## Eight-rotor drone for survey and inspection

**Who needs it**
- Surveyors, inspectors and security services who fly cameras and scanners over sites.
- They buy through specialist dealers, who also repair. A crash-damaged arm must be replaceable from a dealer's shelf.

**Performance**
- Eight rotors on a 1,300 mm motor circle.
- Payload 3 kg.
- Hovers for 20 minutes with payload, with a fifth of the charge left.
- 8 kg ready to fly, without payload.
- 22.2 V supply, about 1.55 kW in hover, rotors at 5,500 rpm at most.

**Strength and safety**
- Each rotor's seat carries 39 N upward.
- Lands level with payload at 1.6 m/s without a lasting bend.
- If one motor stops, it comes down under control.
- Rotors cannot start while someone is plugging in the battery.
- Works outdoors, in drizzle too.

**Fits**
- Camera gimbals clamp to two parallel 12 mm round rails at 155 mm centres.
- The payload plugs into an M12 panel socket.
- At least 300 mm of free height under the body for the payload.
- The arms come off without tools. The body then packs into 700 x 700 x 650 mm.

**Volume, cost and maker**
- 200 a year.
- Works cost of the airframe, without drives, electronics and battery: 1,200 euros at most.
- We are a light-metal workshop with an assembly bench. We cannot lay up composites, and airframe tools must pay for themselves within three years.

## Design

## What the rotors ask of the frame

I size for 12.2 kg at take-off, my estimate for a metal frame with payload, not the 11 kg that the brief's figures add up to. Each rotor then hovers at 12.2 x 9.81 / 8 = 15 N. On a 1,300 mm circle neighbouring motors stand 497 mm apart. A 20 in propeller (508 mm) would overlap its neighbour; an 18 in one (457 mm) leaves 40 mm between discs.

For an 18 x 6.1 in propeller I estimate 0.38 N m at 3,810 rpm in hover. Thrust and torque grow with speed squared, so 5,500 rpm gives 31 N and 0.79 N m. The 39 N seat load is 1.25 times that.

## Four forks instead of eight arms

Eight straight arms would need eight joints, eight connectors and eight operations at each set-up. Four Y-shaped arms halve all of that, which serves the cost limit. Each fork carries one rotor of each hand, so in steady hover their reaction torques cancel within the arm. All four arms are the same, so a dealer stocks one.

The price is a harder-worked joint. Its face lies at radius 328 mm and the motors 600 mm out along the arm, so two loaded rotors bend it with 2 x 39 x 0.272 = 21 N m. With one rotor stopped, the other twists it with 39 x 0.249 = 9.7 N m.

## Shells that a metal shop can make

Without composites the choice is filled nylon or aluminium. Nylon has roughly a tenth of the stiffness at half the density, so an equally stiff tube would weigh about five times as much. I press hull and forks in halves from 5052-H32 sheet, 1 mm and 0.6 mm thick, and weld them along the plane of the arms. Every section narrows away from that plane, so each half leaves its die. The seams also lie on the neutral axis when thrust bends the arms, which suits metal softened by welding. One pair of fork dies makes 800 arms a year.

The 40 mm stem sees 78 N x 240 mm = 18.7 N m beyond its joint. With a section modulus of 720 mm³ that is 26 MPa, against a yield of 193. Stiffness governs instead. The rotors turn at 55 to 64 Hz in hover, without and with payload, and thin tubes squash where they meet. A 0.8 mm gusset in each crotch should hold the pods' sideways modes at 74 Hz or more, an estimate to be tested.

Root ribs of phenolic laminate stand across the mouths of the stubs and lead the arms' moments into the floor and the flange round the battery opening. The dome is vacuum-formed ASA, which lets satellite signals through.

## A joint worked by hand

A 6061-T6 spigot slides 40 mm into a socket bonded in the stub, and a knurled M48 x 1.5 collar pulls its flange home. The bore carries the bending and a 6 mm key the twist. The flared slot finds the key first, then the connectors meet, and the O-ring enters last. The connectors sit in moulded carriers with play, so the spigot does the aligning and not the contacts.

## Drives without gears

A 300 rpm/V motor gives 0.032 N m/A. Hover takes 12 A in the windings, and the 0.79 N m peak 25 A. The motor is good for 20 A continuously and the speed controller for 40 A, so full throttle is for short use. At 22.2 V the unloaded motor would reach 6,660 rpm, so I set a throttle limit in the flight controller that holds the rotors to 5,500. The motor's two ball bearings carry the propeller directly.

Each motor stands in a turned cup welded into its pod. The potted speed controller hangs below on the pod's cap, which takes its heat into the open air.

## Landing on two springs

Four legs clamped to the belly would each put a bending moment into 1 mm sheet. I run one 7075-T6 tube, 14 x 1.5 mm, from skid to skid under the belly and let it rock on two pins; two such bows make the gear. The tube can then bend between the pins too, and the legs' sideways bending stays out of the floor.

With feet free to slide, the four feet together give about 45 N/mm. At 1.6 m/s the craft brings 15.6 J and sinks 29 mm, at 330 N a foot. The lever to the pin is 222 mm and the section modulus, less the pin's hole, 162 mm³: about 450 MPa, against a yield of 455. If the feet grip, the tube is less stressed but the jolt is harder; I allow 15 g for it.

The saddles that hold the pins also carry the two payload rails, so in a landing the payload's load goes straight to the legs.

## Battery, wiring and a safe start

Hover at 1.55 kW draws 70 A. A 30 Ah pack holds 666 Wh; four fifths of it lasts 533 / 1,550 = 0.34 h. The pack measures 212 x 91 mm, a diagonal of 231 mm, and passes the 252 mm left inside the trimmed opening. It sits on an aluminium deck whose bearers stand on posts screwed into the leg saddles.

All wires run inside. Two power pairs and a signal lead go through each stub to the joint, then to the two pods. Leads in the pods have 35 mm of slack so that a cap can be lowered. The hull screens radio, so the control, stop and telemetry antennas stand under the belly. The compass stands on posts above the deck, away from the battery leads.

The main switch closes only through a loop over an arming button and a relay in the stop receiver. That relay is open when the battery is plugged in. In flight the flight controller also holds the switch shut, so a broken loop does not stop the rotors.

## Building and repairing it

The halves are welded, reamed at necks and stems, and painted; then sockets, floor plate and ribs are bonded in. The collar goes over the stem before the spigot is bonded, because it cannot pass the flange afterwards. Bows are pinned to their saddles on the bench and bolted through the floor. Board, shelf, flight controller and deck stack up through the opening, and propellers go on last. Two screws open a pod; four free a motor.

## Check against the brief

Motor circle of 1,300 mm, 12 mm rails at 155 mm centres and M12 payload socket: met, as drawn. Payload of 3 kg: thrust is met, at 8 x 31 = 248 N against 120 N of weight; with the current capped at 150 A, three quarters of the fuse's rating, about 205 N remain, and at the 110 A that the battery plug bears lastingly about 165 N. Mass: missed, at an estimated 9.2 kg against 8 kg, the price of metal shells. A smaller pack would cost flight time, so I ask the buyer: will 9.2 kg do? Hover power and 20 minutes: to be tested; if hover takes 2 kW, the time falls to 16 minutes. Rotor speed: met only with the throttle limit set.

Seat load of 39 N: to be tested. The stem has ample reserve, but one loaded pod may put 80 MPa into the fork's skin and 50 into its welds, which I take to yield at about 90. Landing: not shown yet, and to be tested; on paper the bow stays only 1% under yield, with an estimated mass, and only for a level touchdown. Its 14 mm tube needs a thicker wall, which I have to work out before release.

One motor stopped: to be tested. With the thrust shared out well, the four busiest rotors need 15 x 1.41 = 21 N each to hold height and heading, out of 31. They then turn at about 75 Hz, right at the estimate for the pods' sideways modes, so the shaking must be measured there too, and the fork stiffened if it builds up. Safe start: met only with the flight controller set to wake disarmed; the open relay keeps the drives dead only so long as the main switch itself does not fail shut. Transistors often fail that way, and then only missing throttle keeps the rotors still. So I set the flight controller to give no throttle until the pilot arms it, and the manual has the switch tried before and after each flight. A failed switch alone then starts no rotor; someone must also arm the craft, or the controller fail too. Drizzle: to be tested; joints and dome are sealed, but the motors are open and rely on varnished windings and drains.

Free height: met, 335 mm under the antennas and still over 300 at full landing stroke. Packing: met, arms off without tools, body 620 x 618 x 589 mm against 700 x 700 x 650. Airframe cost: not costed; identical arms, four joints and bought tube and sheet serve it. Nor is it shown that the tools pay for themselves within three years, or 600 craft. Both sums, the first against 1,200 euros, have to be done before any tool is ordered.

Weak spots remain. Battery, switch driver and flight controller are single. One failure there drops 12 kg on whoever is below, so it may fly only over ground kept clear of people; the manual says so, and so does a yellow label on the dome, which has to be opened to plug in the battery. Full throttle on all eight drives draws about 200 A, the rating of the battery's fuse. If it blows, or the battery plug overheats, the craft falls, so I set the flight controller to cap the total current at 150 A in short bursts and at 110 A beyond them, at some cost in climb.

The throttle limit, the disarmed start and the current cap are settings, and no craft leaves the bench without them. The mass stays open: the model below has nothing yet that saves the 1.2 kg, and the buyer's answer is needed before the press dies are ordered.

design.py (build123d, millimetres) builds the pieces and their assembly, and ends with product, the parts list, where each made piece names the folder of its shop programs. Its other words: bodies: what moves as one, the first standing still; joins: how the copies of a body hold; joints: a tree, each at 0 in the pose drawn; after: joints that move first; holds_by: the pair that keeps a setting, or hand, or load; stops: copies that meet at the end of a range; cables: drawn only; order: each copy with the way it comes from, and how far; show: about six seconds of the product at work; comes_out: pulls right out; in_place: wound, tied or threaded where it sits; carries: the load of its use; yearly: how many are made in a year; spec: the ratings, loads, sizes and flows of such a product; drives: what moves each axis; tools: tool points with their payload; balances: it walks, flies, swims or balances. Part 1 of 3:

FILE: design.py
"""Eight-rotor UAV: a domed hull, four forked plug-in arms, eight direct drives and two skids."""
import functools
import math

from build123d import *


# ---- Layout. Heights on the airframe count from the plane of the arms, which lies ARM_Z above the floor.
MOTOR_CIRCLE, ROTOR_SPREAD, ARM_Z = 1300, 22.5, 455
ARM_ANGLES = (45, 135, 225, 315)
BLADE_ANGLES = (-77, -11, 25, 66, -68, -17, 14, 86)
POD_X, POD_Y = (MOTOR_CIRCLE / 2 * f(math.radians(ROTOR_SPREAD)) for f in (math.cos, math.sin))
CLEAR = {3: 3.4, 4: 4.5}
PITCH = {3: 0.5, 4: 0.7}
SINK_D, GLUE, LEAD_IN, PAINT_T, DRAFT, DRILL_POINT = 6.72, 0.2, 0.5, 0.06, 0.7, 118

# ---- Hull and dome. Curves are rows of (x, y, heading).
WALL, FORK_WALL, DOME_WALL = 1, 0.6, 1.2
FLOOR_Z, RIM_Z, RIM_R, RIM_FILLET, LEAN = -70, 50, 160, 3, 25
SLOPE, COS_LEAN = math.tan(math.radians(LEAN)), math.cos(math.radians(LEAN))
FLANK = [(126, FLOOR_Z, 0), (155, -55, 50), (169, -27, 74), (173, 0, 90), (169.5, 26, 105), (RIM_R, RIM_Z, 90 + LEAN)]
LIP_R, LIP_Z, LIP_FILLET, OPENING_D = 149, 65, 3, 254
STUB_START, STUB_SHOULDER, STUB_D, NECK_START, STUB_END, NECK_D, ROOT_BLEND = 130, 205, 72, 275, 311, 47, 12
STUB = [(STUB_SHOULDER, -STUB_D / 2, 0), (245, -30.5, 15), (NECK_START, -NECK_D / 2, 0)]
DOME_Z, SKIRT_Z, SKIRT_DEPTH, DOME_TOP = 52.6, 69, 1.4, 133.5
LABEL, LABEL_Y = (80, 40, 0.2), -50
CROWN = [(RIM_R - SLOPE * (SKIRT_Z - RIM_Z) - SKIRT_DEPTH / COS_LEAN, SKIRT_Z, 90 + LEAN), (123.5, 98.5, 142), (70, 124, 165), (0, DOME_TOP, 180)]
FACET, HINGE_L, LEAF_W, LEAF_T, KNUCKLE_D, HINGE_RISE, HINGE_HOLES, DOME_OPEN = 2.6, 34, 15, 1.2, 5, 2.6, (9, 10), 110
NUT_PLATE, LOCK_Z, BUSH_HEAD_D, BUSH_HEAD, BUSH_D, BUSH_SHANK = (29, 8, 4), 61, 10, 4, 7, 1.5
LOCK_SCREW, LOCK_ENGAGED, LOCK_SHANK_D, LOCK_FLOAT, FERRULE_D, KNOB_D, KNOB_Z, KNOB_H = 4, 3, 5.5, 0.3, 8, 12, 2.5, 4.5
LIP_DEPTH = (RIM_R - LIP_R) * COS_LEAN - SKIRT_DEPTH
BUSH_SEAT = LIP_DEPTH + WALL + GLUE / 2
LOCK_SEAT = BUSH_SEAT - BUSH_SHANK
GASKET_R, GASKET_W, GASKET_T = 159, 8, 4
STAY_ANGLE, STAY_PAD_D, STAY_Y = -75, 30, -62
DRAIN_D, DRAINS = 6, [(0, -56), (0, 56), (-82, 14), (82, 14)]
PLATE_T, TRIM_T, TRIM_W = 2, 1, 5.5
RIB_FOOT, RIB_WAIST, RIB_HEAD, RIB_TIP, RIB_NOTCH = 113, (145, 25), (133, 50), 188, (168, 25)  # radii and heights

# ---- Fork and pods
TUBE_D, TUBE_FLAT, FORK_R, CROTCH_R, POD_BLEND = 40, 1, 440, 32, 6
GUSSET_T, GUSSET_REACH, GUSSET_NOTCH = 0.8, 45, 8
BRANCH = math.hypot(POD_X - FORK_R, POD_Y)
SPLAY = math.degrees(math.atan2(POD_Y, POD_X - FORK_R))
POD_LOW, POD_TOP, MOUNT_RIM_D = -37.5, 30, 66
POD = [(30, POD_LOW, 0), (39.5, -27, 78), (41.5, 0, 90), (39.5, 18, 104), (36.5, 27.5, 113), (MOUNT_RIM_D / 2, POD_TOP, 180)]
HATCH_D, CAP_D, CAP_T, CAP_VENT_D, CAP_VENTS = 54, 60, 0.8, 5, (24, 36)
MOUNT_D, MOUNT_BORE, MOUNT_RIM_T, MOUNT_EDGE = 62, 60.4, 1, 0.3
MOUNT_Z, MOUNT_T, MOUNT_RELIEF_D, MOUNT_VENT_D, MOUNT_VENT_R = 17, 2.5, 10, 13, 22.5
MOUNT_VENT_ANGLES = (56, 124, 236, 304)
LEAD_HOLE_D, LEAD_HOLE_R, PHASE_D, PHASE_PITCH = 16, 20, 2.5, 3.5
POST_SPACING, POD_POST = 40, 55
MOTOR_Z, CAP_Z, MOUNT_H = MOUNT_Z + MOUNT_T, MOUNT_Z - POD_POST, POD_TOP - MOUNT_Z
MOUNT_TOP = MOUNT_H + MOUNT_RIM_T
MOUNT_OUTSIDE = [(MOUNT_D / 2 - 0.5, 0), (MOUNT_D / 2, 0.5), (MOUNT_D / 2, MOUNT_H), (MOUNT_RIM_D / 2, MOUNT_H),
                 (MOUNT_RIM_D / 2, MOUNT_TOP - MOUNT_EDGE), (MOUNT_RIM_D / 2 - MOUNT_EDGE, MOUNT_TOP)]
MOUNT_INSIDE = [(MOUNT_BORE / 2 + MOUNT_EDGE, MOUNT_TOP), (MOUNT_BORE / 2, MOUNT_TOP - MOUNT_EDGE), (MOUNT_BORE / 2, MOUNT_T), (MOUNT_RELIEF_D / 2, MOUNT_T), (MOUNT_RELIEF_D / 2, 0)]
ESC, PAD_T, FEED_PLUG, MOTOR_PLUG, ESC_PORT_X, ESC_WELL = (45, 25, 12), 1, (8, 16, 10), (7, 13, 10), 16, 6
ESC_TOP = CAP_Z + PAD_T + ESC[2]

# ---- Arm coupling. Its z runs outward along the arm from the end of the stub
BORE_D, SPIGOT_D, ENGAGED, MOUTH, FLANGE_D, FLANGE_T = 40, 39.95, 40, 17, 45.8, 2.5
THREAD_D, THREAD_P, THREAD_L = 48, 1.5, 8
STUB_BORE, STEM_BORE, TAIL_L, TAIL_BORE, RIDGE_BORE, WAIST_BORE, NOSE_BORE = 45.2, 38.9, 30, 36.2, 33.4, 35, 36
CARRIER_T, CARRIER_L, CARRIER_D, CARRIER_FLAT, CARRIER_SKIRT_D, CARRIER_GAP, CARRIER_HOLE = 1.5, 8, 39, 18, 35.7, 0.5, 3.9
CARRIER_BORE = CARRIER_SKIRT_D + CARRIER_HOLE - 3
PLUG, PLUG_NOSE, PLUG_RIM, RECEPTACLE_L, BOOT_L = (14, 24, 9), (11, 21, 7), 1, 14, 4
NOSE, SHOULDER = MOUTH - ENGAGED, MOUTH + FLANGE_T
SOCKET_STEP = NOSE - 2 * (CARRIER_T + PLUG_RIM) - CARRIER_GAP
SOCKET_END, STEM_START = SOCKET_STEP - CARRIER_L, STUB_END + SHOULDER
SOCKET_SCREW_Z, NOSE_SCREW_Z, SPIGOT_SCREW_Z, CROSS_ANGLES = SOCKET_STEP - CARRIER_L / 2, NOSE + CARRIER_L / 2, SHOULDER + 8, (-40, 40)
STEM_SCREW_HOLE = 3.1
KEY_W, KEY_H, KEY_L, KEY_R, KEY_SEAT_W, KEY_SLOT_W, KEY_FLARE, KEY_FLARE_ANGLE = 6, 4, 16, 18.2, 5.97, 6.05, 2, 30  # parallel key DIN 6885-3, form A
KEY_Z, KEY_SLOT_L, KEY_FLARE_L = NOSE + KEY_L / 2, KEY_L + 0.5, KEY_FLARE / math.tan(math.radians(KEY_FLARE_ANGLE))
GROOVE_D, GROOVE_Z, GROOVE_W = 37.6, 10.5, 2.1
SPIGOT_RECESS, SOCKET_RECESS = (37.4, -6, 7), (42, -6, 5)  # diameter, from, to
STUB_REAMED, STEM_REAMED = 50, TAIL_L + 1.5
COLLAR_D, COLLAR_START, COLLAR_LIP, COLLAR_LIP_D, COLLAR_BORE, RELIEF_D, RELIEF_Z, RELIEF_W = 52, 0.5, 3, 41.5, 46.4, 49, 9, 3
COLLAR_END, ARM_PULL = SHOULDER + COLLAR_LIP, 54
SOCKET_TAIL_R, SPIGOT_TAIL_R = STUB_BORE / 2 - GLUE, STEM_BORE / 2 - GLUE
SOCKET_OUTSIDE = [(SOCKET_TAIL_R - 0.6, SOCKET_END), (SOCKET_TAIL_R, SOCKET_END + 0.6), (SOCKET_TAIL_R, 0), (THREAD_D / 2 - 1, 0), (THREAD_D / 2, 1),
                  (THREAD_D / 2, THREAD_L - 1.1), (FLANGE_D / 2, THREAD_L), (FLANGE_D / 2, MOUTH - 0.8), (FLANGE_D / 2 - 0.3, MOUTH)]
SOCKET_INSIDE = [(BORE_D / 2 + 0.5, MOUTH), (BORE_D / 2, MOUTH - 1.4), (BORE_D / 2, SOCKET_STEP), (CARRIER_BORE / 2 + 0.3, SOCKET_STEP), (CARRIER_BORE / 2, SOCKET_STEP - 0.3), (CARRIER_BORE / 2, SOCKET_END)]
SPIGOT_OUTSIDE = [(SPIGOT_D / 2 - 0.5, NOSE), (SPIGOT_D / 2, NOSE + 1.4), (SPIGOT_D / 2, MOUTH), (FLANGE_D / 2 - 0.3, MOUTH), (FLANGE_D / 2, MOUTH + 0.5), (FLANGE_D / 2, SHOULDER - 1.5),
                  (FLANGE_D / 2 - 0.5, SHOULDER), (SPIGOT_TAIL_R, SHOULDER), (SPIGOT_TAIL_R, SHOULDER + TAIL_L - 0.5), (SPIGOT_TAIL_R - 0.5, SHOULDER + TAIL_L)]
SPIGOT_INSIDE = [(TAIL_BORE / 2 + 0.3, SHOULDER + TAIL_L), (TAIL_BORE / 2, SHOULDER + TAIL_L - 0.3), (TAIL_BORE / 2, SPIGOT_SCREW_Z + 5), (RIDGE_BORE / 2, SPIGOT_SCREW_Z + 3), (RIDGE_BORE / 2, SPIGOT_SCREW_Z - 3),
                 (WAIST_BORE / 2, SPIGOT_SCREW_Z - 5), (WAIST_BORE / 2, GROOVE_Z - 1), (NOSE_BORE / 2, GROOVE_Z - 2), (NOSE_BORE / 2, NOSE + 0.3), (NOSE_BORE / 2 + 0.3, NOSE)]
COLLAR_OUTSIDE = [(COLLAR_D / 2 - 0.8, COLLAR_START), (COLLAR_D / 2, COLLAR_START + 0.8), (COLLAR_D / 2, COLLAR_END - 1.5), (COLLAR_D / 2 - 1.5, COLLAR_END)]
COLLAR_INSIDE = [(COLLAR_LIP_D / 2, COLLAR_END), (COLLAR_LIP_D / 2, SHOULDER), (COLLAR_BORE / 2, SHOULDER), (COLLAR_BORE / 2, RELIEF_Z + RELIEF_W), (RELIEF_D / 2, RELIEF_Z + RELIEF_W), (RELIEF_D / 2, RELIEF_Z),
                 (THREAD_D / 2, RELIEF_Z), (THREAD_D / 2, COLLAR_START + 0.3), (THREAD_D / 2 + 0.3, COLLAR_START)]

# ---- Motor, a 5210 outrunner with 24 slots and 28 magnets. Its z counts from the underside of the base.
MOTOR_D, MOTOR_H, BELL_Z, BELL_TOP, BELL_HUB_D, BELL_WINDOWS = 58, 28, 6, 26, 20, 6
BASE_D, BASE_T, TOWER_D, TOWER_H, MOTOR_PCD = 56, 5, 17, 21, 25
STATOR_D, STATOR_Z, STATOR_H, SLOTS, MAGNETS, TOOTH_W, COIL_R, AIR_GAP = 52, 9, 10, 24, 28, 2, (17.5, 24.5), 0.3
SHAFT_D, PIN_D, PIN_H, BEARING_D, BEARING_W, BEARING_ZS, CLIP_T = 5, 4, 5.5, 13, 4, (2.5, 17), 0.7
YOKE_T, YOKE_TOP, MAGNET_H, MAGNET_GAP, BELL_BOSS_D = 1.4, 21, 11, 1.5, 7
YOKE_BORE, MAGNET_Z = MOTOR_D - 2 * YOKE_T, STATOR_Z + (STATOR_H - MAGNET_H) / 2

# ---- Propeller, 18 x 6.1 in. Rows: radius, leading edge, trailing edge, thickness.
PROP_D, PROP_PITCH, BLADE_EDGE, HUB_T, HUB_FACE_D, HUB_SCREWS, HUB_BORE, DISC_D, DISC_T = 457, 155, 0.4, 4, 21, 12, 4.05, 20, 2
TWIST_START, TWIST_FULL = 14, 62
BLADE = [(0, 14, 14, 4.5), (14, 13, 13, 4.5), (28, 11.5, 12.5, 4.2), (44, 13, 17, 3.7), (62, 15.5, 22, 3.2), (84, 17, 23.5, 2.8), (110, 17, 21.5, 2.4),
         (138, 15.5, 18.5, 2.1), (166, 13, 15, 1.8), (192, 10, 11.5, 1.5), (212, 7.5, 8, 1.3), (223, 5, 5.5, 1.1), (PROP_D / 2, 2.5, 2.5, 1)]
STATIONS = sorted({side * row[0] for row in BLADE for side in (1, -1)})
PROP_Z = MOTOR_Z + MOTOR_H + HUB_T / 2

# ---- Landing gear. A bow stands in its place over the floor; a saddle's z counts from the belly.
TRACK, SKID_L, SKID_D, SKID_WALL, SLEEVE_L, SLEEVE_D, SLEEVE_BORE = 600, 620, 8, 1, 185, 18, 7
LEG_D, LEG_WALL, LEG_TOP_SPACING, LEG_FOOT_SPACING = 14, 1.5, 110, 155
LEG_BEND_R, LEG_DROP, KNEE_Z = 100, 15, 225
TEE_L, TEE_D, TEE_NECK_D, TEE_NECK, TEE_SEAT, TEE_HEEL, SKID_BORE, SLIP = 28, 13, 18, 22, 9.5, 6, 8.2, 0.1
SADDLE_L, SADDLE_W, SADDLE_EYE_D, SADDLE_LUG_W, SADDLE_SLOT = 30, 12, 17, 8, (14.3, 23)
SADDLE_BOLT_SPACING, SADDLE_TAP, SADDLE_DRILL = 22, 8.5, 10
SPRING_PIN_D, SPRING_PIN_L, PIVOT_D = 3, 18, 5
RAIL_HOLE, RAIL_SCREW_L = 4.2, 16
RAIL_D, RAIL_WALL, RAIL_L, RAIL_SPACING, RAIL_DROP, RAIL_BOSS = 12, 1, 200, 155, 30, 11  # gimbal rails of 12 mm at 155 mm centres
HIP = Vector(LEG_TOP_SPACING / 2, TRACK / 2, ARM_Z + FLOOR_Z - LEG_DROP)
KNEE = Vector(HIP.X, HIP.Y, KNEE_Z)
FOOT = Vector(LEG_FOOT_SPACING / 2, TRACK / 2, SLEEVE_D / 2)
ANKLE = FOOT + (KNEE - FOOT).normalized() * TEE_SEAT
TEE_SKEW = (KNEE - HIP).get_angle(FOOT - KNEE)

# ---- Inside the hull
FLOOR_PLATE_D = 248
FLOOR_WINDOWS = [(0, 0, 30, 30), (0, 73, 60, 80), (0, -49, 64, 36), (0, -99, 56, 28), (82, 0, 42, 70), (-82, 0, 42, 70), (41, 0, 22, 40), (-41, 0, 22, 40)]
DECK_T, DECK_RAIL_W, DECK_BAR_W, DECK_WAIST_W, DECK_CORNER, DECK_POST, DECK_STUD = 1.5, 24, 14, 16, 3, 70, 10
BEARER, LUG_H, LUG_PAD, MAST_EAR = (12, 12, 1), 22, (14, 20, 3), (38, 86)
BOARD, BOARD_Y, BOARD_CORNER, BOARD_T, STACK_SQUARE, BOARD_POST, SHELF_POST, SHELF = (100, 148), -16, 4, 2, 45, 10, 25, 56
OUTLET_SQUARE, OUTLET, OUTLET_PLUG_H, OUTLET_PINS, OUTLET_HOLE, OUTLET_PEGS, PEG_HOLE = 76, (12, 12.5, 14.8), 8, 5.7, 1.8, [(-8.02, -3.18), (8.02, -3.18)], 3  # Mega-Fit header, 2 x 2
BOARD_HEADER, BACKUP_HEADER, SWITCH_HEADER, STOP_HEADER, PAYLOAD_HEADER = (0, 44), (14, 44), (-38.5, -62.5), (-41, -73), (38, -76)
CONTROLLER, DAMPER_D, DAMPER_H, DAMPER_WALL, DAMPER_GRID = (54, 40, 15), 10, 8, 0.5, (40, 26)
BATTERY, BATTERY_R, BATTERY_PAD, BATTERY_PAD_Y = (212, 91, 66), 5, (200, 14, 3), 36
STRAP_X, STRAP_W, STRAP_T = 87, 20, 1.5
INLET_AT, INLET, INLET_PLUG_H, INLET_POST_SPACING, INLET_PINS, BATTERY_HOLE = (0, -76), (17, 36, 14), 18, 48, 17, 5
SWITCH_AT, PAYLOAD_AT, ANTENNA_GRID, ANTENNA_L, BUSHING_D, PAYLOAD_D, PANEL_PLAY = (-112, 0), (112, 0), (216, 80), 50, 7, 12, 0.2
GNSS_AT, GNSS_D, GNSS_H, GNSS_FEET = (0, 92), 50, 14, [(-14, -12), (14, -12)]
RADIO_AT, RADIO, RECEIVER_AT, RECEIVER, STOP_AT, STOP = (82, -16), (38, 22, 10), (0, 88), (32, 20, 9), (-82, -16), (36, 22, 12)
FLOOR_PLATE_Z, PANEL_T = FLOOR_Z + WALL, WALL + PLATE_T
BOARD_Z = FLOOR_PLATE_Z + PLATE_T + BOARD_POST
BOARD_TOP = BOARD_Z + BOARD_T
SHELF_Z = BOARD_TOP + SHELF_POST
CONTROLLER_Z = SHELF_Z + PLATE_T + DAMPER_H
DECK_Z = FLOOR_PLATE_Z + PLATE_T + DECK_POST + BEARER[2]
DECK_TOP = DECK_Z + DECK_T
BEARER_X, BEARER_L = (LEG_TOP_SPACING + SADDLE_BOLT_SPACING) / 2, RAIL_SPACING + DECK_BAR_W
LUG_X, DECK_RAIL_Y = BATTERY[0] / 2 + LUG_PAD[2], (BATTERY[1] - DECK_RAIL_W) / 2
BATTERY_Z = DECK_TOP + BATTERY_PAD[2]

UP, DOWN = (Align.CENTER, Align.CENTER, Align.MIN), (Align.CENTER, Align.CENTER, Align.MAX)


# ---- Places and patterns
def corners(width, length):
    return [(sx * width / 2, sy * length / 2) for sx, sy in ((1, 1), (-1, 1), (-1, -1), (1, -1))]


def polar(radius, angle):
    return radius * math.cos(math.radians(angle)), radius * math.sin(math.radians(angle))


def on_skirt(side, z, depth=0):
    """A plane at the lean of the hull's rim and depth inside it, at height z on the nose (1) or tail (-1); its x runs up the slope."""
    cos, sin = polar(1, LEAN)
    out = Vector(side * cos, 0, sin)
    return Plane(Vector(side * (RIM_R - SLOPE * (z - RIM_Z) - depth / cos), 0, z), x_dir=(-side * sin, 0, cos), z_dir=out)


def radial(radius, angle, z):
    """A place on a round face about z, looking outward."""
    return Rot(0, 0, angle) * Pos(radius, 0, z) * Rot(0, 90, 0)


HINGE = on_skirt(-1, (RIM_Z + DOME_Z) / 2, FACET).location
LOCK = on_skirt(1, LOCK_Z, SKIRT_DEPTH).location
HULL_HINGE_HOLES, DOME_HINGE_HOLES = ([HINGE * Pos(side * HINGE_HOLES[0], y * HINGE_HOLES[1]) for y in (1, -1)] for side in (-1, 1))
STAY = Rot(0, 0, STAY_ANGLE) * Pos(CROWN[2][0], 0, CROWN[2][1]) * Rot(0, -CROWN[2][2], 0) * Pos(0, 0, DOME_WALL + GLUE)
COUPLING = Pos(STUB_END, 0, 0) * Rot(0, 90, 0)
NECK_MOUTHS, STEM_MOUTH = [Rot(0, 0, a) * COUPLING for a in ARM_ANGLES], Pos(STEM_START, 0, 0) * Rot(0, -90, 0)
SOCKET_SCREWS = [radial(NECK_D / 2, a, SOCKET_SCREW_Z) for a in CROSS_ANGLES]
SPIGOT_SCREWS = [radial(TUBE_D / 2, a, SPIGOT_SCREW_Z) for a in CROSS_ANGLES]
NOSE_SCREWS = [radial(SPIGOT_D / 2 - 0.2, a, NOSE_SCREW_Z) for a in CROSS_ANGLES]
CARRIER_HOLES = [radial(CARRIER_SKIRT_D / 2, a, -CARRIER_L / 2) for a in CROSS_ANGLES]
KEY = radial(KEY_R, 180, KEY_Z)
POD_CENTRES = [(POD_X, -POD_Y), (POD_X, POD_Y)]
MOTOR_SCREWS = [polar(MOTOR_PCD / 2, 45 + 90 * k) for k in range(4)]
POD_POSTS = [(0, side * POST_SPACING / 2) for side in (1, -1)]
MOUNT_VENTS = [polar(MOUNT_VENT_R, a) for a in MOUNT_VENT_ANGLES]
PROP_SCREWS = [(side * HUB_SCREWS / 2, 0) for side in (1, -1)]
SADDLE_BOLTS, DECK_POSTS = corners(LEG_TOP_SPACING - SADDLE_BOLT_SPACING, RAIL_SPACING), corners(2 * BEARER_X, RAIL_SPACING)
SADDLE_TAPS = [(side * SADDLE_BOLT_SPACING / 2, 0) for side in (1, -1)]
STAY_HOLE = (BEARER_X, STAY_Y)
BEARER_HOLES = [(CLEAR[d], [(x, 0), (-x, 0)]) for d, x in ((4, RAIL_SPACING / 2), (3, STAY_Y))]
STACK = corners(STACK_SQUARE, STACK_SQUARE)
INLET_POSTS = [(INLET_AT[0] + side * INLET_POST_SPACING / 2, INLET_AT[1]) for side in (1, -1)]
BATTERY_PADS = [(INLET_AT[0] + side * INLET_PINS / 2, INLET_AT[1]) for side in (-1, 1)]
OUTLETS = [Pos(x, y) * Rot(0, 0, math.copysign(90, x)) for x, y in corners(OUTLET_SQUARE, OUTLET_SQUARE)]
ANTENNAS = corners(*ANTENNA_GRID)
GNSS_POSTS = [(GNSS_AT[0] + x, GNSS_AT[1] + y) for x, y in GNSS_FEET]
BELLY_HOLES = [(CLEAR[4], SADDLE_BOLTS + DECK_POSTS), (CLEAR[3], STACK + INLET_POSTS), (BUSHING_D + PANEL_PLAY, [SWITCH_AT, *ANTENNAS]), (PAYLOAD_D + PANEL_PLAY, [PAYLOAD_AT])]
PIVOTS = [Pos(HIP.X, side * RAIL_SPACING / 2, HIP.Z) * Rot(0, 90, 0) for side in (1, -1)]
TEE_SKID = Rot(0, 90 + TEE_SKEW, 0)
TEE_MOUTHS = [TEE_SKID * Rot(0, turn, 0) * Pos(0, 0, TEE_L / 2) for turn in (0, 180)]
SKID_HOLES = [Pos(side * LEG_FOOT_SPACING / 2, 0) * Rot(90, 0, 0) for side in (1, -1)]
RAIL_HOLES = [Pos(side * LEG_TOP_SPACING / 2, 0, -RAIL_D / 2) * Rot(180, 0, 0) for side in (1, -1)]


# ---- Outer forms of the shells; with a wall they give the room inside
def half_section(points, plane=Plane.XZ):
    return plane * Face(Wire.make_polygon(points))


def flowing(rows, wall):
    """A curve through rows, moved wall to its left. Where it runs into a level top it is mitred."""
    ways = [Vector(*polar(1, heading)) for _, _, heading in rows]
    points = [Vector(x - wall * way.Y, y + wall * way.X) for (x, y, _), way in zip(rows, ways)]
    if rows[-1][2] > 90:
        points[-1] -= ways[-1] * wall * math.tan(math.radians(180 - rows[-1][2]) / 2)
    return Spline(*points, tangents=ways)


@functools.cache
def hull_form(wall, end):
    mitre = wall * math.tan(math.radians(90 - LEAN) / 2)
    with BuildPart() as stub:
        with BuildSketch():
            with BuildLine():
                neck = flowing(STUB, wall)
                Polyline(neck @ 1, (end, wall - NECK_D / 2), (end, 0), (STUB_START, 0), (STUB_START, wall - STUB_D / 2), neck @ 0)
            make_face()
        revolve(axis=Axis.X)
    with BuildPart() as form:
        with BuildSketch(Plane.XZ):
            with BuildLine():
                flank = flowing(FLANK, wall)
                Polyline(flank @ 1, (LIP_R - mitre, RIM_Z - wall), (LIP_R - SLOPE * (LIP_Z - RIM_Z) - mitre, LIP_Z - wall), (0, LIP_Z - wall), (0, FLOOR_Z + wall), flank @ 0)
            make_face()
        revolve(axis=Axis.Z)
        *_, shoulder, top = form.edges().filter_by(GeomType.CIRCLE).group_by(Axis.Z)
        foot, rim = shoulder.sort_by(SortBy.RADIUS)
        fillet([rim, *top], RIM_FILLET - wall)
        fillet(foot, LIP_FILLET + wall)
        with PolarLocations(0, len(ARM_ANGLES), ARM_ANGLES[0]):
            add(stub.part)
        fillet([e for e in form.edges(Select.NEW) if e.geom_type == GeomType.BSPLINE], ROOT_BLEND + wall)
        with Locations(HINGE * Pos(0, 0, -wall)):
            Box(2 * HINGE_L, 2 * HINGE_L, 2 * FACET, align=UP, mode=Mode.SUBTRACT)
        fillet(form.faces().filter_by(Plane(HINGE))[0].edges(), RIM_FILLET - wall)
    return form.part


@functools.cache
def dome_form(wall=0, foot=DOME_Z):
    with BuildPart() as form:
        with BuildSketch(Plane.XZ):
            with BuildLine():
                crown = flowing(CROWN, wall)
                Polyline(crown @ 1, (0, foot), (on_skirt(1, foot, SKIRT_DEPTH + wall).origin.X, foot), crown @ 0)
            make_face()
        revolve(axis=Axis.Z)
        with Locations(HINGE * Pos(0, 0, -wall)):
            Box(2 * HINGE_L, 2 * HINGE_L, 2 * FACET, align=UP, mode=Mode.SUBTRACT)
    return form.part


def fork_plan(wall, stem, branch):
    """Stem and branches from above, about the middle of the fork."""
    with BuildSketch() as plan:
        for angle, length in ((180, stem), (SPLAY, branch), (-SPLAY, branch)):
            Rectangle(length, TUBE_D - 2 * wall, rotation=angle, align=(Align.MIN, Align.CENTER))
        fillet(plan.vertices().sort_by_distance((0, 0, 0))[:3], CROTCH_R + wall)
    return plan.sketch


@functools.cache
def fork_form(wall, start):
    half = TUBE_D / 2 - wall
    with BuildPart() as pod:
        with BuildSketch(Plane.XZ):
            with BuildLine():
                barrel = flowing(POD, wall)
                Polyline(barrel @ 1, (0, POD_TOP - wall), (0, POD_LOW + wall), barrel @ 0)
            make_face()
        revolve(axis=Axis.Z)
    with BuildPart() as form:
        extrude(Pos(FORK_R, 0) * fork_plan(wall, FORK_R - start, BRANCH), amount=half, both=True)
        fillet([e for e in form.edges() if abs(e.center().Z) > half / 2 and abs(e.length - 2 * half) > 0.01], half - TUBE_FLAT / 2)
        with Locations(POD_CENTRES):
            add(pod.part)
        fillet([e for e in form.edges() if e.geom_type == GeomType.BSPLINE and (e @ 0.5).X < POD_X], POD_BLEND + wall)
    return form.part


# ---- Shells. Hull and forks are pressed in halves, left half hard, welded along the plane of the arms, dressed flush and painted.
# Necks and stems are welded on a copper mandrel, and reamed afterwards for the tails that are bonded into them.
@functools.cache
def hull_shell():
    with BuildPart() as shell:
        add(hull_form(0, STUB_END - GLUE / 2))
        add(hull_form(WALL, STUB_END + 1), mode=Mode.SUBTRACT)
        with Locations(NECK_MOUTHS):
            Cylinder(STUB_BORE / 2, STUB_REAMED, align=DOWN, mode=Mode.SUBTRACT)
    return shell.part


def make_hull():
    """The belly, with the lower halves of the four stubs."""
    with BuildPart() as hull:
        add(hull_shell())
        split(bisect_by=Plane.XY, keep=Keep.BOTTOM)
        with Locations(NECK_MOUTHS), Locations(SOCKET_SCREWS):
            Cylinder(CLEAR[3] / 2, 4 * WALL, mode=Mode.SUBTRACT)
        for d, places in (*BELLY_HOLES, (DRAIN_D, DRAINS)):
            with Locations([(x, y, FLOOR_Z) for x, y in places]):
                Cylinder(d / 2, 4 * WALL, mode=Mode.SUBTRACT)
    return hull.part


def make_hull_top():
    """The rim and the lip under the dome, whose flange ties the four stubs together, with their upper halves."""
    with BuildPart() as top:
        add(hull_shell())
        split(bisect_by=Plane.XY, keep=Keep.TOP)
        with Locations((0, 0, LIP_Z)):
            Cylinder(OPENING_D / 2, 3 * WALL, mode=Mode.SUBTRACT)
        with Locations(HULL_HINGE_HOLES):
            Cylinder(CLEAR[3] / 2, 3 * WALL, mode=Mode.SUBTRACT)
        with Locations(LOCK * Pos(0, 0, -LIP_DEPTH)):
            Cylinder((BUSH_D + GLUE) / 2, 3 * WALL, mode=Mode.SUBTRACT)
    return top.part


def make_dome():
    with BuildPart() as dome:
        add(dome_form())
        add(dome_form(DOME_WALL, DOME_Z - 1), mode=Mode.SUBTRACT)
        with Locations(DOME_HINGE_HOLES):
            Cylinder(CLEAR[3] / 2, 4 * DOME_WALL, mode=Mode.SUBTRACT)
        with Locations(LOCK):
            Cylinder((FERRULE_D + GLUE) / 2, 4 * DOME_WALL, mode=Mode.SUBTRACT)
    return dome.part


def make_warning_label():
    """A film that follows the dome's crown and warns to keep people clear."""
    with BuildPart() as label:
        with BuildSketch(Plane.XY.offset(SKIRT_Z)), Locations((0, LABEL_Y)):
            RectangleRounded(*LABEL[:2], 3)
        extrude(amount=DOME_TOP)
        add(dome_form(-LABEL[2]), mode=Mode.INTERSECT)
        add(dome_form(), mode=Mode.SUBTRACT)
    return label.part


@functools.cache
def fork_shell():
    # The 0.05 mm that the reamer skims off the stem's flats is left on
    with BuildPart() as shell:
        add(fork_form(0, STEM_START + GLUE / 2))
        add(fork_form(FORK_WALL, STEM_START - 1), mode=Mode.SUBTRACT)
    return shell.part


def make_fork():
    """The upper half of a stem, two branches and two pods, with the seats of the motor mounts."""
    with BuildPart() as fork:
        add(fork_shell())
        split(bisect_by=Plane.XY, keep=Keep.TOP)
        with Locations([(x, y, POD_TOP) for x, y in POD_CENTRES]):
            Cylinder((MOUNT_D + GLUE) / 2, 4 * FORK_WALL, mode=Mode.SUBTRACT)
    return fork.part


def make_fork_underside():
    """The lower half, with a hatch in each pod."""
    with BuildPart() as fork:
        add(fork_shell())
        split(bisect_by=Plane.XY, keep=Keep.BOTTOM)
        with Locations([(x, y, POD_LOW) for x, y in POD_CENTRES]):
            Cylinder(HATCH_D / 2, 4 * FORK_WALL, mode=Mode.SUBTRACT)
        with Locations([COUPLING * place for place in SPIGOT_SCREWS]):
            Cylinder(STEM_SCREW_HOLE / 2, 4 * FORK_WALL, mode=Mode.SUBTRACT)
    return fork.part


def make_gusset():
    """Welded into the crotch along the seams, so that it cannot squash. That lifts the pods' sideways modes to 74 Hz and more, clear of the rotors' 55 to 64 Hz in hover."""
    with BuildPart() as gusset:
        with BuildSketch():
            add(fork_plan(FORK_WALL + GLUE / 2, GUSSET_REACH, GUSSET_REACH))
            with Locations([polar(GUSSET_REACH - GUSSET_NOTCH + TUBE_D / 2, a) for a in (180, SPLAY, -SPLAY)]):
                Circle(TUBE_D / 2, mode=Mode.SUBTRACT)
        extrude(amount=GUSSET_T)
    return gusset.part


def make_edge_trim():
    """A rubber channel over the edge of the battery's opening."""
    r, t = OPENING_D / 2, WALL + TRIM_T
    with BuildPart() as trim:
        with BuildSketch(Plane.XZ) as profile:
            Polygon((r, 0), (r - TRIM_T + TRIM_W, 0), (r - TRIM_T + TRIM_W, TRIM_T), (r - TRIM_T, TRIM_T), (r - TRIM_T, -t),
                    (r - TRIM_T + TRIM_W, -t), (r - TRIM_T + TRIM_W, -WALL), (r, -WALL), align=None)
            fillet(profile.vertices().group_by(Axis.X)[0], TRIM_T)
        revolve(axis=Axis.Z)
    return trim.part


def make_dome_gasket():
    """Sponge ring on the hull's shoulder, drawn free; the dome's edge sinks a third into it."""
    with BuildPart() as gasket:
        with BuildSketch():
            Circle(GASKET_R)
            Circle(GASKET_R - GASKET_W, mode=Mode.SUBTRACT)
            split(bisect_by=Plane.YZ.offset(on_skirt(-1, RIM_Z + GASKET_T, FACET).origin.X))
        extrude(amount=GASKET_T)
    return gasket.part


def make_lock_bush():
    """Its head lies behind the hull's lip, and its shank passes through to seat the dome's screw."""
    with BuildPart() as bush:
        Cylinder(BUSH_HEAD_D / 2, BUSH_HEAD, align=DOWN)
        Cylinder(BUSH_D / 2, BUSH_SHANK, align=UP)
        chamfer(bush.edges().sort_by(Axis.Z)[-1], 0.3)
        with Locations((0, 0, BUSH_SHANK)):
            CounterSinkHole(LOCK_SCREW / 2, LOCK_SCREW / 2 + LEAD_IN, counter_sink_angle=90)
    return bush.part


def make_dome_screw():
    """Captive thumb screw. Its collar seats on the lock bush, and its shank holds the dome down on the gasket whatever the gap to the lip."""
    tip, r, shank, top = -LOCK_SEAT - LOCK_ENGAGED, LOCK_SCREW / 2, LOCK_SHANK_D / 2, KNOB_Z + KNOB_H
    with BuildPart() as thumb_screw:
        revolve(half_section([(0, tip), (r - LEAD_IN, tip), (r, tip + LEAD_IN), (r, -LOCK_SEAT), (BUSH_D / 2, -LOCK_SEAT), (BUSH_D / 2, 1 - LOCK_SEAT), (shank, 1 - LOCK_SEAT),
                              (shank, KNOB_Z), (KNOB_D / 2, KNOB_Z), (KNOB_D / 2, top - 1), (KNOB_D / 2 - 1, top), (0, top)]), axis=Axis.Z)
        with PolarLocations(KNOB_D / 2, 12):
            Cylinder(0.6, top, align=UP, mode=Mode.SUBTRACT)
    return thumb_screw.part


def make_screw_ferrule():
    """The fixed part of the captive screw, in which that floats."""
    with BuildPart() as ferrule:
        Cylinder(FERRULE_D / 2 + 1.5, 1, align=UP)
        Cylinder(FERRULE_D / 2, DOME_WALL + 1, align=DOWN)
        Hole(LOCK_SHANK_D / 2 + LOCK_FLOAT)
    return ferrule.part


def hinge_leaf(side, knuckles):
    """A leaf with its knuckles (middle, length) and two screw holes."""
    with BuildPart() as leaf:
        with BuildSketch():
            with Locations((side * (LEAF_W + HINGE_RISE) / 2, 0)):
                RectangleRounded(LEAF_W - HINGE_RISE, HINGE_L, 1.5)
            with Locations([(side * HINGE_HOLES[0], y * HINGE_HOLES[1]) for y in (1, -1)]):
                Circle(CLEAR[3] / 2, mode=Mode.SUBTRACT)
            for y, length in knuckles:
                with Locations((side * KNUCKLE_D / 2, y)):
                    Rectangle(KNUCKLE_D, length)
        extrude(amount=LEAF_T)
        for y, length in knuckles:
            with Locations((0, y, HINGE_RISE)):
                Cylinder(KNUCKLE_D / 2, length, rotation=(90, 0, 0))
    return leaf.part


def make_hull_leaf():
    """The fixed leaf carries the pin and the lug that stops the dome."""
    with BuildPart() as leaf:
        add(hinge_leaf(-1, [(0, 11.8)]))
        with Locations((0, 0, HINGE_RISE)):
            Cylinder(1.2, HINGE_L, rotation=(90, 0, 0))
            with Locations(Rot(0, -DOME_OPEN, 0) * Pos(0, 0, LEAF_T - HINGE_RISE)):
                Box(9, 11, 2, align=(Align.MIN, Align.CENTER, Align.MIN))
    return leaf.part


def make_dome_leaf():
    with BuildPart() as leaf:
        add(hinge_leaf(1, [(side * (HINGE_L / 4 + 3), HINGE_L / 2 - 6) for side in (1, -1)]))
        with Locations((0, 0, HINGE_RISE)):
            Cylinder(1.25, HINGE_L, rotation=(90, 0, 0), mode=Mode.SUBTRACT)
    return leaf.part


def make_stay_anchor():
    """An eye on a crowned pad, bonded under the dome."""
    with BuildPart() as anchor:
        with BuildSketch(Plane.XZ):
            with BuildLine():
                crown = TangentArc((0, 0), (STAY_PAD_D / 2, 0.6), tangent=(1, 0))
                Polyline(crown @ 1, (STAY_PAD_D / 2, 1.8), (0, 1.8), crown @ 0)
            make_face()
        revolve(axis=Axis.Z)
        with BuildSketch(Plane.XZ):
            with Locations((0, 3.5)):
                Circle(3.3)
                Circle(1.5, mode=Mode.SUBTRACT)
        extrude(amount=1.5, both=True)
    return anchor.part


def make_nut_plate():
    """Bonded behind the shell for a leaf's two screws."""
    with BuildPart() as plate:
        with BuildSketch():
            SlotOverall(*NUT_PLATE[:2], rotation=90)
            with GridLocations(0, 2 * HINGE_HOLES[1], 1, 2):
                Circle(3 / 2, mode=Mode.SUBTRACT)
        extrude(amount=-NUT_PLATE[2])
    return plate.part


def routed_plate(outline, windows=(), holes=()):
    """A plate with windows (x, y, width, length) and holes (diameter, places)."""
    with BuildPart() as plate:
        with BuildSketch():
            add(outline)
            for x, y, width, length in windows:
                with Locations((x, y)):
                    RectangleRounded(width, length, 8, mode=Mode.SUBTRACT)
            for d, places in holes:
                with Locations(places):
                    Circle(d / 2, mode=Mode.SUBTRACT)
        extrude(amount=PLATE_T)
    return plate.part


def make_floor_plate():
    """Bonded to the flat of the belly, which it stiffens between the leg saddles and the flank."""
    return routed_plate(Circle(FLOOR_PLATE_D / 2), FLOOR_WINDOWS, BELLY_HOLES)


def make_shelf():
    return routed_plate(RectangleRounded(SHELF, SHELF, 5), holes=[(CLEAR[3], STACK), (24, [(0, 0)])])


def make_root_rib():
    """Stands across a stub's mouth, bonded with fillets of epoxy on both sides, and leads the arm's moment into the floor and the flange."""
    floor, (waist, height), (notch, gap) = FLOOR_Z + PANEL_T, RIB_WAIST, RIB_NOTCH
    arm = Plane.XZ.rotated((0, 0, ARM_ANGLES[0]))
    room = arm.to_local_coords(section(hull_form(WALL + GLUE / 2, STUB_END), arm).face())
    with BuildPart() as rib:
        with BuildSketch() as outline:
            Polygon((RIB_FOOT, floor), (RIB_TIP, floor), (RIB_TIP, -gap - 5), (notch, -gap), (notch, gap), (RIB_TIP, gap + 5), (RIB_TIP, LIP_Z), (RIB_HEAD[0], LIP_Z),
                    RIB_HEAD, (waist, height), (waist, -height), (RIB_FOOT, floor + 5), align=None)
            fillet(outline.vertices().filter_by_position(Axis.Y, -gap - 1, gap + 1), 10)
            add(room, mode=Mode.INTERSECT)
        extrude(amount=PLATE_T)
    return rib.part


# ---- Battery deck
def deck_outline(end):
    """Two rails under the battery that run out to x = end, two bars over the bearers, and an ear for the compass's mast."""
    with BuildSketch() as outline:
        with GridLocations(0, 2 * DECK_RAIL_Y, 1, 2):
            Rectangle(2 * end, DECK_RAIL_W)
        with GridLocations(2 * BEARER_X, 0, 2, 1):
            Rectangle(DECK_BAR_W, BEARER_L)
        Rectangle(*MAST_EAR, align=(Align.CENTER, Align.MIN))
        Rectangle(2 * BEARER_X - DECK_BAR_W, BATTERY[1] - 2 * DECK_WAIST_W, mode=Mode.SUBTRACT)
        fillet(outline.vertices().filter_by_position(Axis.X, 1 - end, end - 1), DECK_CORNER)
        for d, places in ((CLEAR[4], DECK_POSTS), (CLEAR[3], [*GNSS_POSTS, STAY_HOLE])):
            with Locations(places):
                Circle(d / 2, mode=Mode.SUBTRACT)
    return outline.sketch


def make_deck():
    """The ends of its rails are bent up as lugs, which stop the battery fore and aft against 10 g."""
    with BuildPart() as lug:
        with BuildSketch(Plane.XZ):
            with Locations((-DECK_T, 2 * DECK_T)):
                Circle(2 * DECK_T)
                Circle(DECK_T, mode=Mode.SUBTRACT)
                Rectangle(3 * DECK_T, 3 * DECK_T, align=(Align.MIN, Align.MAX), mode=Mode.INTERSECT)
            with Locations((0, 2 * DECK_T)):
                Rectangle(DECK_T, LUG_H - DECK_T, align=Align.MIN)
        extrude(amount=DECK_RAIL_W / 2, both=True)
        fillet(lug.edges().filter_by(Axis.X).group_by(Axis.Z)[-1], DECK_CORNER)
    with BuildPart() as deck:
        extrude(deck_outline(LUG_X - DECK_T), amount=DECK_T)
        with PolarLocations(LUG_X, 2), GridLocations(0, 2 * DECK_RAIL_Y, 1, 2):
            add(lug.part)
    return deck.part


def make_deck_bearer():
    """A channel across two posts, which carries the battery's weight to the leg saddles under them."""
    width, height, wall = BEARER
    with BuildPart() as bearer:
        Box(BEARER_L, width, height, align=UP)
        with Locations((0, 0, wall)):
            Box(BEARER_L, width - 2 * wall, height, align=UP, mode=Mode.SUBTRACT)
        for d, places in BEARER_HOLES:
            with Locations(places):
                Hole(d / 2)
    return bearer.part


# ---- Arm coupling
def recess(d, start, end):
    """Lightens a bore where nothing bears."""
    with BuildPart() as room:
        with Locations((0, 0, start)):
            Cylinder(d / 2, end - start, align=UP)
    return room.part


def make_socket():
    """Bonded into a stub, whose neck shuts the key in. Its M48 x 1.5 thread takes the collar, and both O-rings run on unbroken faces."""
    with BuildPart() as socket:
        revolve(half_section(SOCKET_OUTSIDE + SOCKET_INSIDE), axis=Axis.Z)
        add(recess(*SOCKET_RECESS), mode=Mode.SUBTRACT)
        with BuildSketch(Plane(KEY)):
            SlotOverall(KEY_L, KEY_SEAT_W)
        extrude(amount=2 * KEY_H, mode=Mode.SUBTRACT)
        with Locations(SOCKET_SCREWS):
            Cylinder(3 / 2, 8, align=DOWN, mode=Mode.SUBTRACT)
    return socket.part


def make_spigot():
    """Bonded into a fork's stem. Its flared slot finds the key first, then the connectors meet, and the seal enters last."""
    half = KEY_SLOT_W / 2
    with BuildPart() as spigot:
        revolve(half_section(SPIGOT_OUTSIDE + SPIGOT_INSIDE), axis=Axis.Z)
        add(recess(*SPIGOT_RECESS), mode=Mode.SUBTRACT)
        with BuildSketch(Plane.XY.offset(GROOVE_Z)):
            Circle(BORE_D)
            Circle(GROOVE_D / 2, mode=Mode.SUBTRACT)
        extrude(amount=GROOVE_W, mode=Mode.SUBTRACT)
        with BuildSketch(Plane.YZ), Locations((0, NOSE)):
            SlotOverall(2 * KEY_SLOT_L, KEY_SLOT_W, rotation=90)
            Trapezoid(2 * (half + KEY_FLARE), KEY_FLARE_L, 90 - KEY_FLARE_ANGLE, align=(Align.CENTER, Align.MIN))
        extrude(amount=-BORE_D, mode=Mode.SUBTRACT)
        with Locations(SPIGOT_SCREWS + NOSE_SCREWS):
            Cylinder(3 / 2, 10, mode=Mode.SUBTRACT)
    return spigot.part


def make_key():
    with BuildPart() as key:
        with BuildSketch():
            SlotOverall(KEY_L, KEY_W)
        extrude(amount=KEY_H)
        chamfer(key.edges().filter_by(Plane.XY), 0.2)
    return key.part


def make_collar():
    """Knurled union nut; its lip draws the spigot's flange onto the socket. An O-ring in its relief, greased and squeezed 11%, brakes it on the socket."""
    with BuildPart() as collar:
        revolve(half_section(COLLAR_OUTSIDE + COLLAR_INSIDE), axis=Axis.Z)
    return collar.part


def keyed(width, length):
    """A connector's outline, with two cut corners so that it mates one way only."""
    with BuildSketch() as outline:
        Rectangle(width, length)
        chamfer(outline.vertices().group_by(Axis.X)[0], width / 4)
    return outline.sketch


def carrier_form():
    """A flanged ring with a sleeve that holds a connector on the coupling's axis; its flat passes the key."""
    r, window = CARRIER_SKIRT_D / 2, [size + GLUE for size in PLUG[:2]]
    with BuildPart() as carrier:
        Cylinder(CARRIER_D / 2, CARRIER_T, align=UP)
        split(bisect_by=Plane.YZ.offset(-CARRIER_FLAT))
        revolve(half_section([(r, 0), (r - 0.1, 0.5 - CARRIER_L), (r - 0.5, -CARRIER_L), (r - CARRIER_T + 0.2, -CARRIER_L), (r - CARRIER_T + 0.1, 0)]), axis=Axis.Z)
        with BuildSketch():
            RectangleRounded(window[0] + 2 * CARRIER_T, window[1] + 2 * CARRIER_T, 3)
        extrude(amount=-CARRIER_L, taper=DRAFT)
        extrude(Pos(0, 0, -CARRIER_L) * keyed(*window), amount=CARRIER_L + CARRIER_T, taper=-DRAFT, mode=Mode.SUBTRACT)
    return carrier.part


def make_plug_carrier():
    """Two screws enter its wide holes, which clock it to the key and let it float."""
    with BuildPart() as carrier:
        add(carrier_form())
        with Locations(CARRIER_HOLES):
            Cylinder(CARRIER_HOLE / 2, 3 * CARRIER_T, mode=Mode.SUBTRACT)
    return carrier.part


def connector_body(length):
    """Housing with the rim that seats on the carrier, and the potted boot from which the leads come."""
    with BuildPart() as body:
        extrude(keyed(PLUG[0] + 2 * PLUG_RIM, PLUG[1] + 2 * PLUG_RIM), amount=PLUG_RIM)
        extrude(keyed(*PLUG[:2]), amount=-length)
        extrude(keyed(PLUG[0] - 1, PLUG[1] - 2), amount=-length - BOOT_L)
    return body.part


def make_arm_receptacle():
    with BuildPart() as receptacle:
        add(connector_body(RECEPTACLE_L))
        extrude(Pos(0, 0, PLUG_RIM) * keyed(PLUG_NOSE[0] + 0.2, PLUG_NOSE[1] + 0.2), amount=-PLUG_NOSE[2], mode=Mode.SUBTRACT)
        chamfer(receptacle.faces().sort_by(Axis.Z)[-1].inner_wires()[0].edges(), 0.8)
    return receptacle.part


def make_arm_plug():
    with BuildPart() as plug:
        add(connector_body(PLUG[2]))
        extrude(keyed(*PLUG_NOSE[:2]), amount=PLUG_RIM + PLUG_NOSE[2])
        chamfer(plug.edges().group_by(Axis.Z)[-1], 1)
    return plug.part


def well(size):
    """The outline of the socket for a lead's plug."""
    return keyed(size[0] - 3, size[1] - 3)


def lead_plug(size, depth):
    """A grip, and below it a keyed nose that is 0.04 tight in its well."""
    with BuildPart() as plug:
        add(case(size, 1.5))
        extrude(keyed(size[0] - 2.96, size[1] - 2.96), amount=0.5 - depth)
        chamfer(plug.edges().group_by(Axis.Z)[0], 0.4)
    return plug.part


# ---- Pod fittings
def make_motor_mount():
    """A cup, welded into the pod, in which the motor sits partly sunk: 4 x M3 on a 25 mm circle. It drains beside the speed controller, over the cap's holes."""
    with BuildPart() as mount:
        revolve(half_section(MOUNT_OUTSIDE + MOUNT_INSIDE), axis=Axis.Z)
        with Locations(MOTOR_SCREWS):
            Hole(CLEAR[3] / 2)
        with Locations(MOUNT_VENTS):
            Hole(MOUNT_VENT_D / 2)
        with Locations((LEAD_HOLE_R, 0)):
            Hole(LEAD_HOLE_D / 2)
        with Locations([(x, y, MOUNT_T) for x, y in POD_POSTS]):
            CounterSinkHole(CLEAR[3] / 2, SINK_D / 2, counter_sink_angle=90)
    return mount.part


def make_lead_bushing():
    """Split; it closes round the three phase leads and seals the hole that their plug has passed."""
    with BuildPart() as bushing:
        Cylinder(LEAD_HOLE_D / 2 + 0.5, MOUNT_T, align=UP)
        chamfer(bushing.edges().sort_by(Axis.Z)[-1], 0.7)
        Cylinder(LEAD_HOLE_D / 2 + 1.5, 1, align=DOWN)
        with GridLocations(0, PHASE_PITCH, 1, 3):
            Hole(PHASE_D / 2)
    return bushing.part


def make_pod_cap():
    """Closes the pod from below and cools the speed controller. It hangs on the standoffs, half a millimetre clear of the pod."""
    with BuildPart() as cap:
        Cylinder(CAP_D / 2, CAP_T, align=DOWN)
        with Locations(POD_POSTS):
            Hole(CLEAR[3] / 2)
        with Locations(corners(*CAP_VENTS)):
            Hole(CAP_VENT_D / 2)
    return cap.part


def make_thermal_pad():
    with BuildPart() as pad:
        Box(ESC[0] - 2, ESC[1] - 2, PAD_T, align=UP)
    return pad.part

def make_speed_controller():
    """Potted, with a sealed socket for its feed and one for the motor."""
    with BuildPart() as esc:
        add(case(ESC, 2))
        for x, plug in ((-ESC_PORT_X, FEED_PLUG), (ESC_PORT_X, MOTOR_PLUG)):
            extrude(Pos(x, 0, ESC[2]) * well(plug), amount=-ESC_WELL, mode=Mode.SUBTRACT)
    return esc.part


def make_feed_plug():
    return lead_plug(FEED_PLUG, ESC_WELL)


def make_motor_plug():
    return lead_plug(MOTOR_PLUG, ESC_WELL)


# ---- Motor, one bought unit
def sectors(inner, outer, count, spoke, start=0):
    """The windows between the spokes of a wheel."""
    with BuildSketch() as windows:
        Circle(outer)
        Circle(inner, mode=Mode.SUBTRACT)
        with PolarLocations(0, count, start):
            Rectangle(outer + 1, spoke, align=(Align.MIN, Align.CENTER), mode=Mode.SUBTRACT)
    return windows.sketch


def make_motor_base():
    with BuildPart() as base:
        Cylinder(BASE_D / 2, BASE_T, align=UP)
        extrude(sectors(15.5, BASE_D / 2 - 2, 4, 7, 45), amount=BASE_T, mode=Mode.SUBTRACT)
        Cylinder(TOWER_D / 2, TOWER_H, align=UP)
        Hole(BEARING_D / 2 - 1)
        Cylinder(BEARING_D / 2, BEARING_ZS[0] + BEARING_W, align=UP, mode=Mode.SUBTRACT)
        with Locations((0, 0, BEARING_ZS[1])):
            Cylinder(BEARING_D / 2, BEARING_W, align=UP, mode=Mode.SUBTRACT)
        with Locations(MOTOR_SCREWS):
            Hole(3 / 2)
    return base.part


def make_motor_stator():
    with BuildPart() as stator:
        with BuildSketch(Plane.XY.offset(STATOR_Z)):
            Circle(STATOR_D / 2)
            Circle(COIL_R[1] + 0.3, mode=Mode.SUBTRACT)
            with PolarLocations(STATOR_D / 2, SLOTS, 180 / SLOTS):
                Rectangle(4, 1.6, mode=Mode.SUBTRACT)
            with PolarLocations(TOWER_D / 2, SLOTS):
                Rectangle(COIL_R[1] + 0.6 - TOWER_D / 2, TOOTH_W, align=(Align.MIN, Align.CENTER))
            Circle(COIL_R[0] - 0.3)
            Circle(TOWER_D / 2, mode=Mode.SUBTRACT)
        extrude(amount=STATOR_H)
    return stator.part


def make_motor_winding():
    """A coil on each tooth, and the ring of links below them."""
    length = COIL_R[1] - COIL_R[0]
    with BuildPart() as coil:
        with BuildSketch(Plane.YZ):
            RectangleRounded(TOOTH_W + 2.3, STATOR_H + 5, 1.5)
            Rectangle(TOOTH_W, STATOR_H, mode=Mode.SUBTRACT)
        extrude(amount=length)
    with BuildPart() as winding:
        with BuildSketch(Plane.XY.offset(STATOR_Z - 3.3)):
            Circle(COIL_R[1] - 1)
            Circle(COIL_R[0] + 1, mode=Mode.SUBTRACT)
        extrude(amount=1.2)
        with Locations((0, 0, STATOR_Z + STATOR_H / 2)), PolarLocations(COIL_R[0], SLOTS):
            add(coil.part)
    return winding.part


def make_motor_bell():
    """Spoked bell with the propeller's seat: a 4 mm pin and 2 x M3 at 12 mm. Its rim centres the yoke.
    It is pressed onto the shaft until its boss, on the upper bearing's inner ring, has taken up the end play against the circlip."""
    r, hub, web, pilot, boss, foot = MOTOR_D / 2, BELL_HUB_D / 2, TOWER_H + 0.5, YOKE_BORE / 2, BELL_BOSS_D / 2, MAGNET_Z + MAGNET_H
    with BuildPart() as bell:
        revolve(half_section([(pilot - 1, foot), (pilot, foot), (pilot, YOKE_TOP), (r, YOKE_TOP), (r, BELL_TOP - 3), (r - 2.5, BELL_TOP - 0.8), (hub, BELL_TOP), (hub, MOTOR_H),
                              (SHAFT_D / 2, MOTOR_H), (SHAFT_D / 2, TOWER_H), (boss, TOWER_H), (boss, web), (hub, web), (hub + 2, BELL_TOP - 2.5), (r - 3, BELL_TOP - 3)]), axis=Axis.Z)
        extrude(sectors(hub + 3, r - 4, BELL_WINDOWS, 4), amount=MOTOR_H, mode=Mode.SUBTRACT)
        with Locations(PROP_SCREWS):
            Hole(3 / 2)
    return bell.part


def make_motor_yoke():
    """The bell's steel skirt, which closes the flux behind the magnets."""
    with BuildPart() as yoke:
        with BuildSketch(Plane.XY.offset(BELL_Z)):
            Circle(MOTOR_D / 2)
            Circle(YOKE_BORE / 2, mode=Mode.SUBTRACT)
        extrude(amount=YOKE_TOP - BELL_Z)
    return yoke.part


def make_motor_magnets():
    """The magnets in their spacing ring."""
    with BuildPart() as magnets:
        extrude(Plane.XY.offset(MAGNET_Z) * sectors(STATOR_D / 2 + AIR_GAP, YOKE_BORE / 2, MAGNETS, MAGNET_GAP), amount=MAGNET_H)
        with BuildSketch(Plane.XY.offset(MAGNET_Z)):
            Circle(YOKE_BORE / 2)
            Circle(STATOR_D / 2 + 1, mode=Mode.SUBTRACT)
        extrude(amount=-1)
    return magnets.part


def make_motor_shaft():
    groove = BEARING_ZS[0] - CLIP_T
    with BuildPart() as shaft:
        revolve(half_section([(0, 0.5), (SHAFT_D / 2, 0.5), (SHAFT_D / 2, groove), (2, groove), (2, BEARING_ZS[0]), (SHAFT_D / 2, BEARING_ZS[0]), (SHAFT_D / 2, MOTOR_H),
                              (PIN_D / 2, MOTOR_H), (PIN_D / 2, MOTOR_H + PIN_H - 0.5), (PIN_D / 2 - 0.5, MOTOR_H + PIN_H), (0, MOTOR_H + PIN_H)]), axis=Axis.Z)
    return shaft.part


def make_motor_bearing():
    """Shielded ball bearing 695."""
    with BuildPart() as bearing:
        Cylinder(BEARING_D / 2, BEARING_W, align=UP)
        Hole(SHAFT_D / 2)
        with BuildSketch(Plane.XY, Plane.XY.offset(BEARING_W)):
            Circle(BEARING_D / 2 - 1)
            Circle(SHAFT_D / 2 + 1.3, mode=Mode.SUBTRACT)
        extrude(amount=0.3, both=True, mode=Mode.SUBTRACT)
    return bearing.part


def make_motor_circlip():
    with BuildPart() as clip:
        with BuildSketch():
            Circle(4.5)
            Circle(2, mode=Mode.SUBTRACT)
            Rectangle(5, 3.3, align=(Align.MIN, Align.CENTER), mode=Mode.SUBTRACT)
        extrude(amount=CLIP_T)
    return clip.part


# ---- Propellers, bought in carbon-epoxy and balanced
def blade_lines(x, hand):
    """Upper, middle and lower line of the section at x, each from -y to +y. hand: 1 turns anticlockwise from above."""
    _, lead, trail, thick = next(row for row in BLADE if row[0] == abs(x))
    way = hand * math.copysign(1, x)
    foil = min(max((abs(x) - TWIST_START) / (TWIST_FULL - TWIST_START), 0), 1)
    foil = foil * foil * (3 - 2 * foil)
    slope = foil * PROP_PITCH / (2 * math.pi * max(abs(x), TWIST_FULL))
    lines = []
    for side in (1, 0, -1):
        line = []
        for k in range(11):
            u = (1 - math.cos(math.pi * k / 10)) / 2
            y = lead - u * (lead + trail)
            full = foil * 2.6 * math.sqrt(u) * (1 - u) + (1 - foil) * math.sqrt(max(1 - (2 * u - 1) ** 8, 0))
            camber = foil * 0.14 * (lead + trail) * u * (1 - u)
            line.append(Vector(x, way * y, slope * y + camber + side * (BLADE_EDGE + (thick - BLADE_EDGE) * full) / 2))
        lines.append(Edge.make_spline(line[::-1] if way > 0 else line, parameters=list(range(11))))
    return lines


@functools.cache
def blades(hand):
    sections = [Face(Wire([upper, Edge.make_line(upper @ 1, lower @ 1), lower, Edge.make_line(lower @ 0, upper @ 0)]))
                for upper, _, lower in (blade_lines(x, hand) for x in STATIONS)]
    with BuildPart() as prop:
        loft(sections)
        for side in (1, -1):
            with Locations((0, 0, side * HUB_T)):
                Cylinder(HUB_FACE_D / 2, HUB_T, mode=Mode.SUBTRACT)
    return prop.part


def propeller(hand):
    with BuildPart() as prop:
        add(blades(hand))
        Hole(HUB_BORE / 2)
        with Locations(PROP_SCREWS):
            Hole(CLEAR[3] / 2)
    return prop.part


def make_propeller_ccw():
    return propeller(1)


def make_propeller_cw():
    return propeller(-1)


def make_clamp_disc():
    with BuildPart() as disc:
        Cylinder(DISC_D / 2, DISC_T, align=UP)
        Hole((PIN_D + 0.3) / 2)
        with Locations(PROP_SCREWS):
            Hole(CLEAR[3] / 2)
    return disc.part


# ---- Landing gear
def saddle_outline():
    """Seen along the rail: the cheeks, the eye, and the lug for the set screw."""
    r = SADDLE_EYE_D / 2
    with BuildSketch() as outline:
        Rectangle(SADDLE_W, RAIL_DROP, align=(Align.CENTER, Align.MAX))
        with Locations((0, -RAIL_DROP)):
            Circle(r)
            fillet(outline.vertices().filter_by_position(Axis.Y, 1 - RAIL_DROP, -1), 7)
            shoulder = polar(r, -30)
            Polygon((-shoulder[0], shoulder[1]), (-SADDLE_LUG_W / 2, -RAIL_BOSS), (SADDLE_LUG_W / 2, -RAIL_BOSS), shoulder, align=None)
    return outline.sketch


def make_leg_saddle():
    """A fork under the belly, in which a bow rocks on a pin, with an eye for a payload rail below it."""
    eye = (RAIL_D + SLIP) / 2
    with BuildPart() as saddle:
        extrude(Plane.YZ * saddle_outline(), amount=SADDLE_L / 2, both=True)
        Box(SADDLE_SLOT[0], SADDLE_EYE_D, SADDLE_SLOT[1], align=DOWN, mode=Mode.SUBTRACT)
        with Locations([radial(SADDLE_L / 2, a, -RAIL_DROP) for a in (0, 180)]):
            CounterSinkHole(eye, eye + LEAD_IN, SADDLE_L, 90)
        with Locations([radial(SADDLE_L / 2, a, -LEG_DROP) for a in (0, 180)]):
            CounterSinkHole(PIVOT_D / 2, PIVOT_D / 2 + LEAD_IN, SADDLE_L, 90)
        with Locations((0, 0, -RAIL_DROP)):
            Cylinder(4 / 2, RAIL_BOSS, align=DOWN, mode=Mode.SUBTRACT)
        with Locations(SADDLE_TAPS):
            Cylinder(4 / 2, SADDLE_TAP, align=DOWN, mode=Mode.SUBTRACT)
            Cylinder(3.3 / 2, SADDLE_DRILL, align=DOWN, mode=Mode.SUBTRACT)
    return saddle.part


def make_leg_bow():
    """A left and a right leg in one tube, which bends freely between its two pins. The two bows are the gear's spring: they take 16 J, a landing at 1.6 m/s with payload."""
    half = [ANKLE, KNEE, HIP]
    with BuildPart() as bow:
        with BuildLine() as path:
            FilletPolyline(*half, *[(p.X, -p.Y, p.Z) for p in reversed(half)], radius=LEG_BEND_R)
        with BuildSketch(Plane(ANKLE, z_dir=KNEE - ANKLE)):
            Circle(LEG_D / 2)
            Circle(LEG_D / 2 - LEG_WALL, mode=Mode.SUBTRACT)
        sweep(path=path.wire())
        with Locations(PIVOTS):
            Cylinder((PIVOT_D + SLIP) / 2, 2 * LEG_D, mode=Mode.SUBTRACT)
    return bow.part
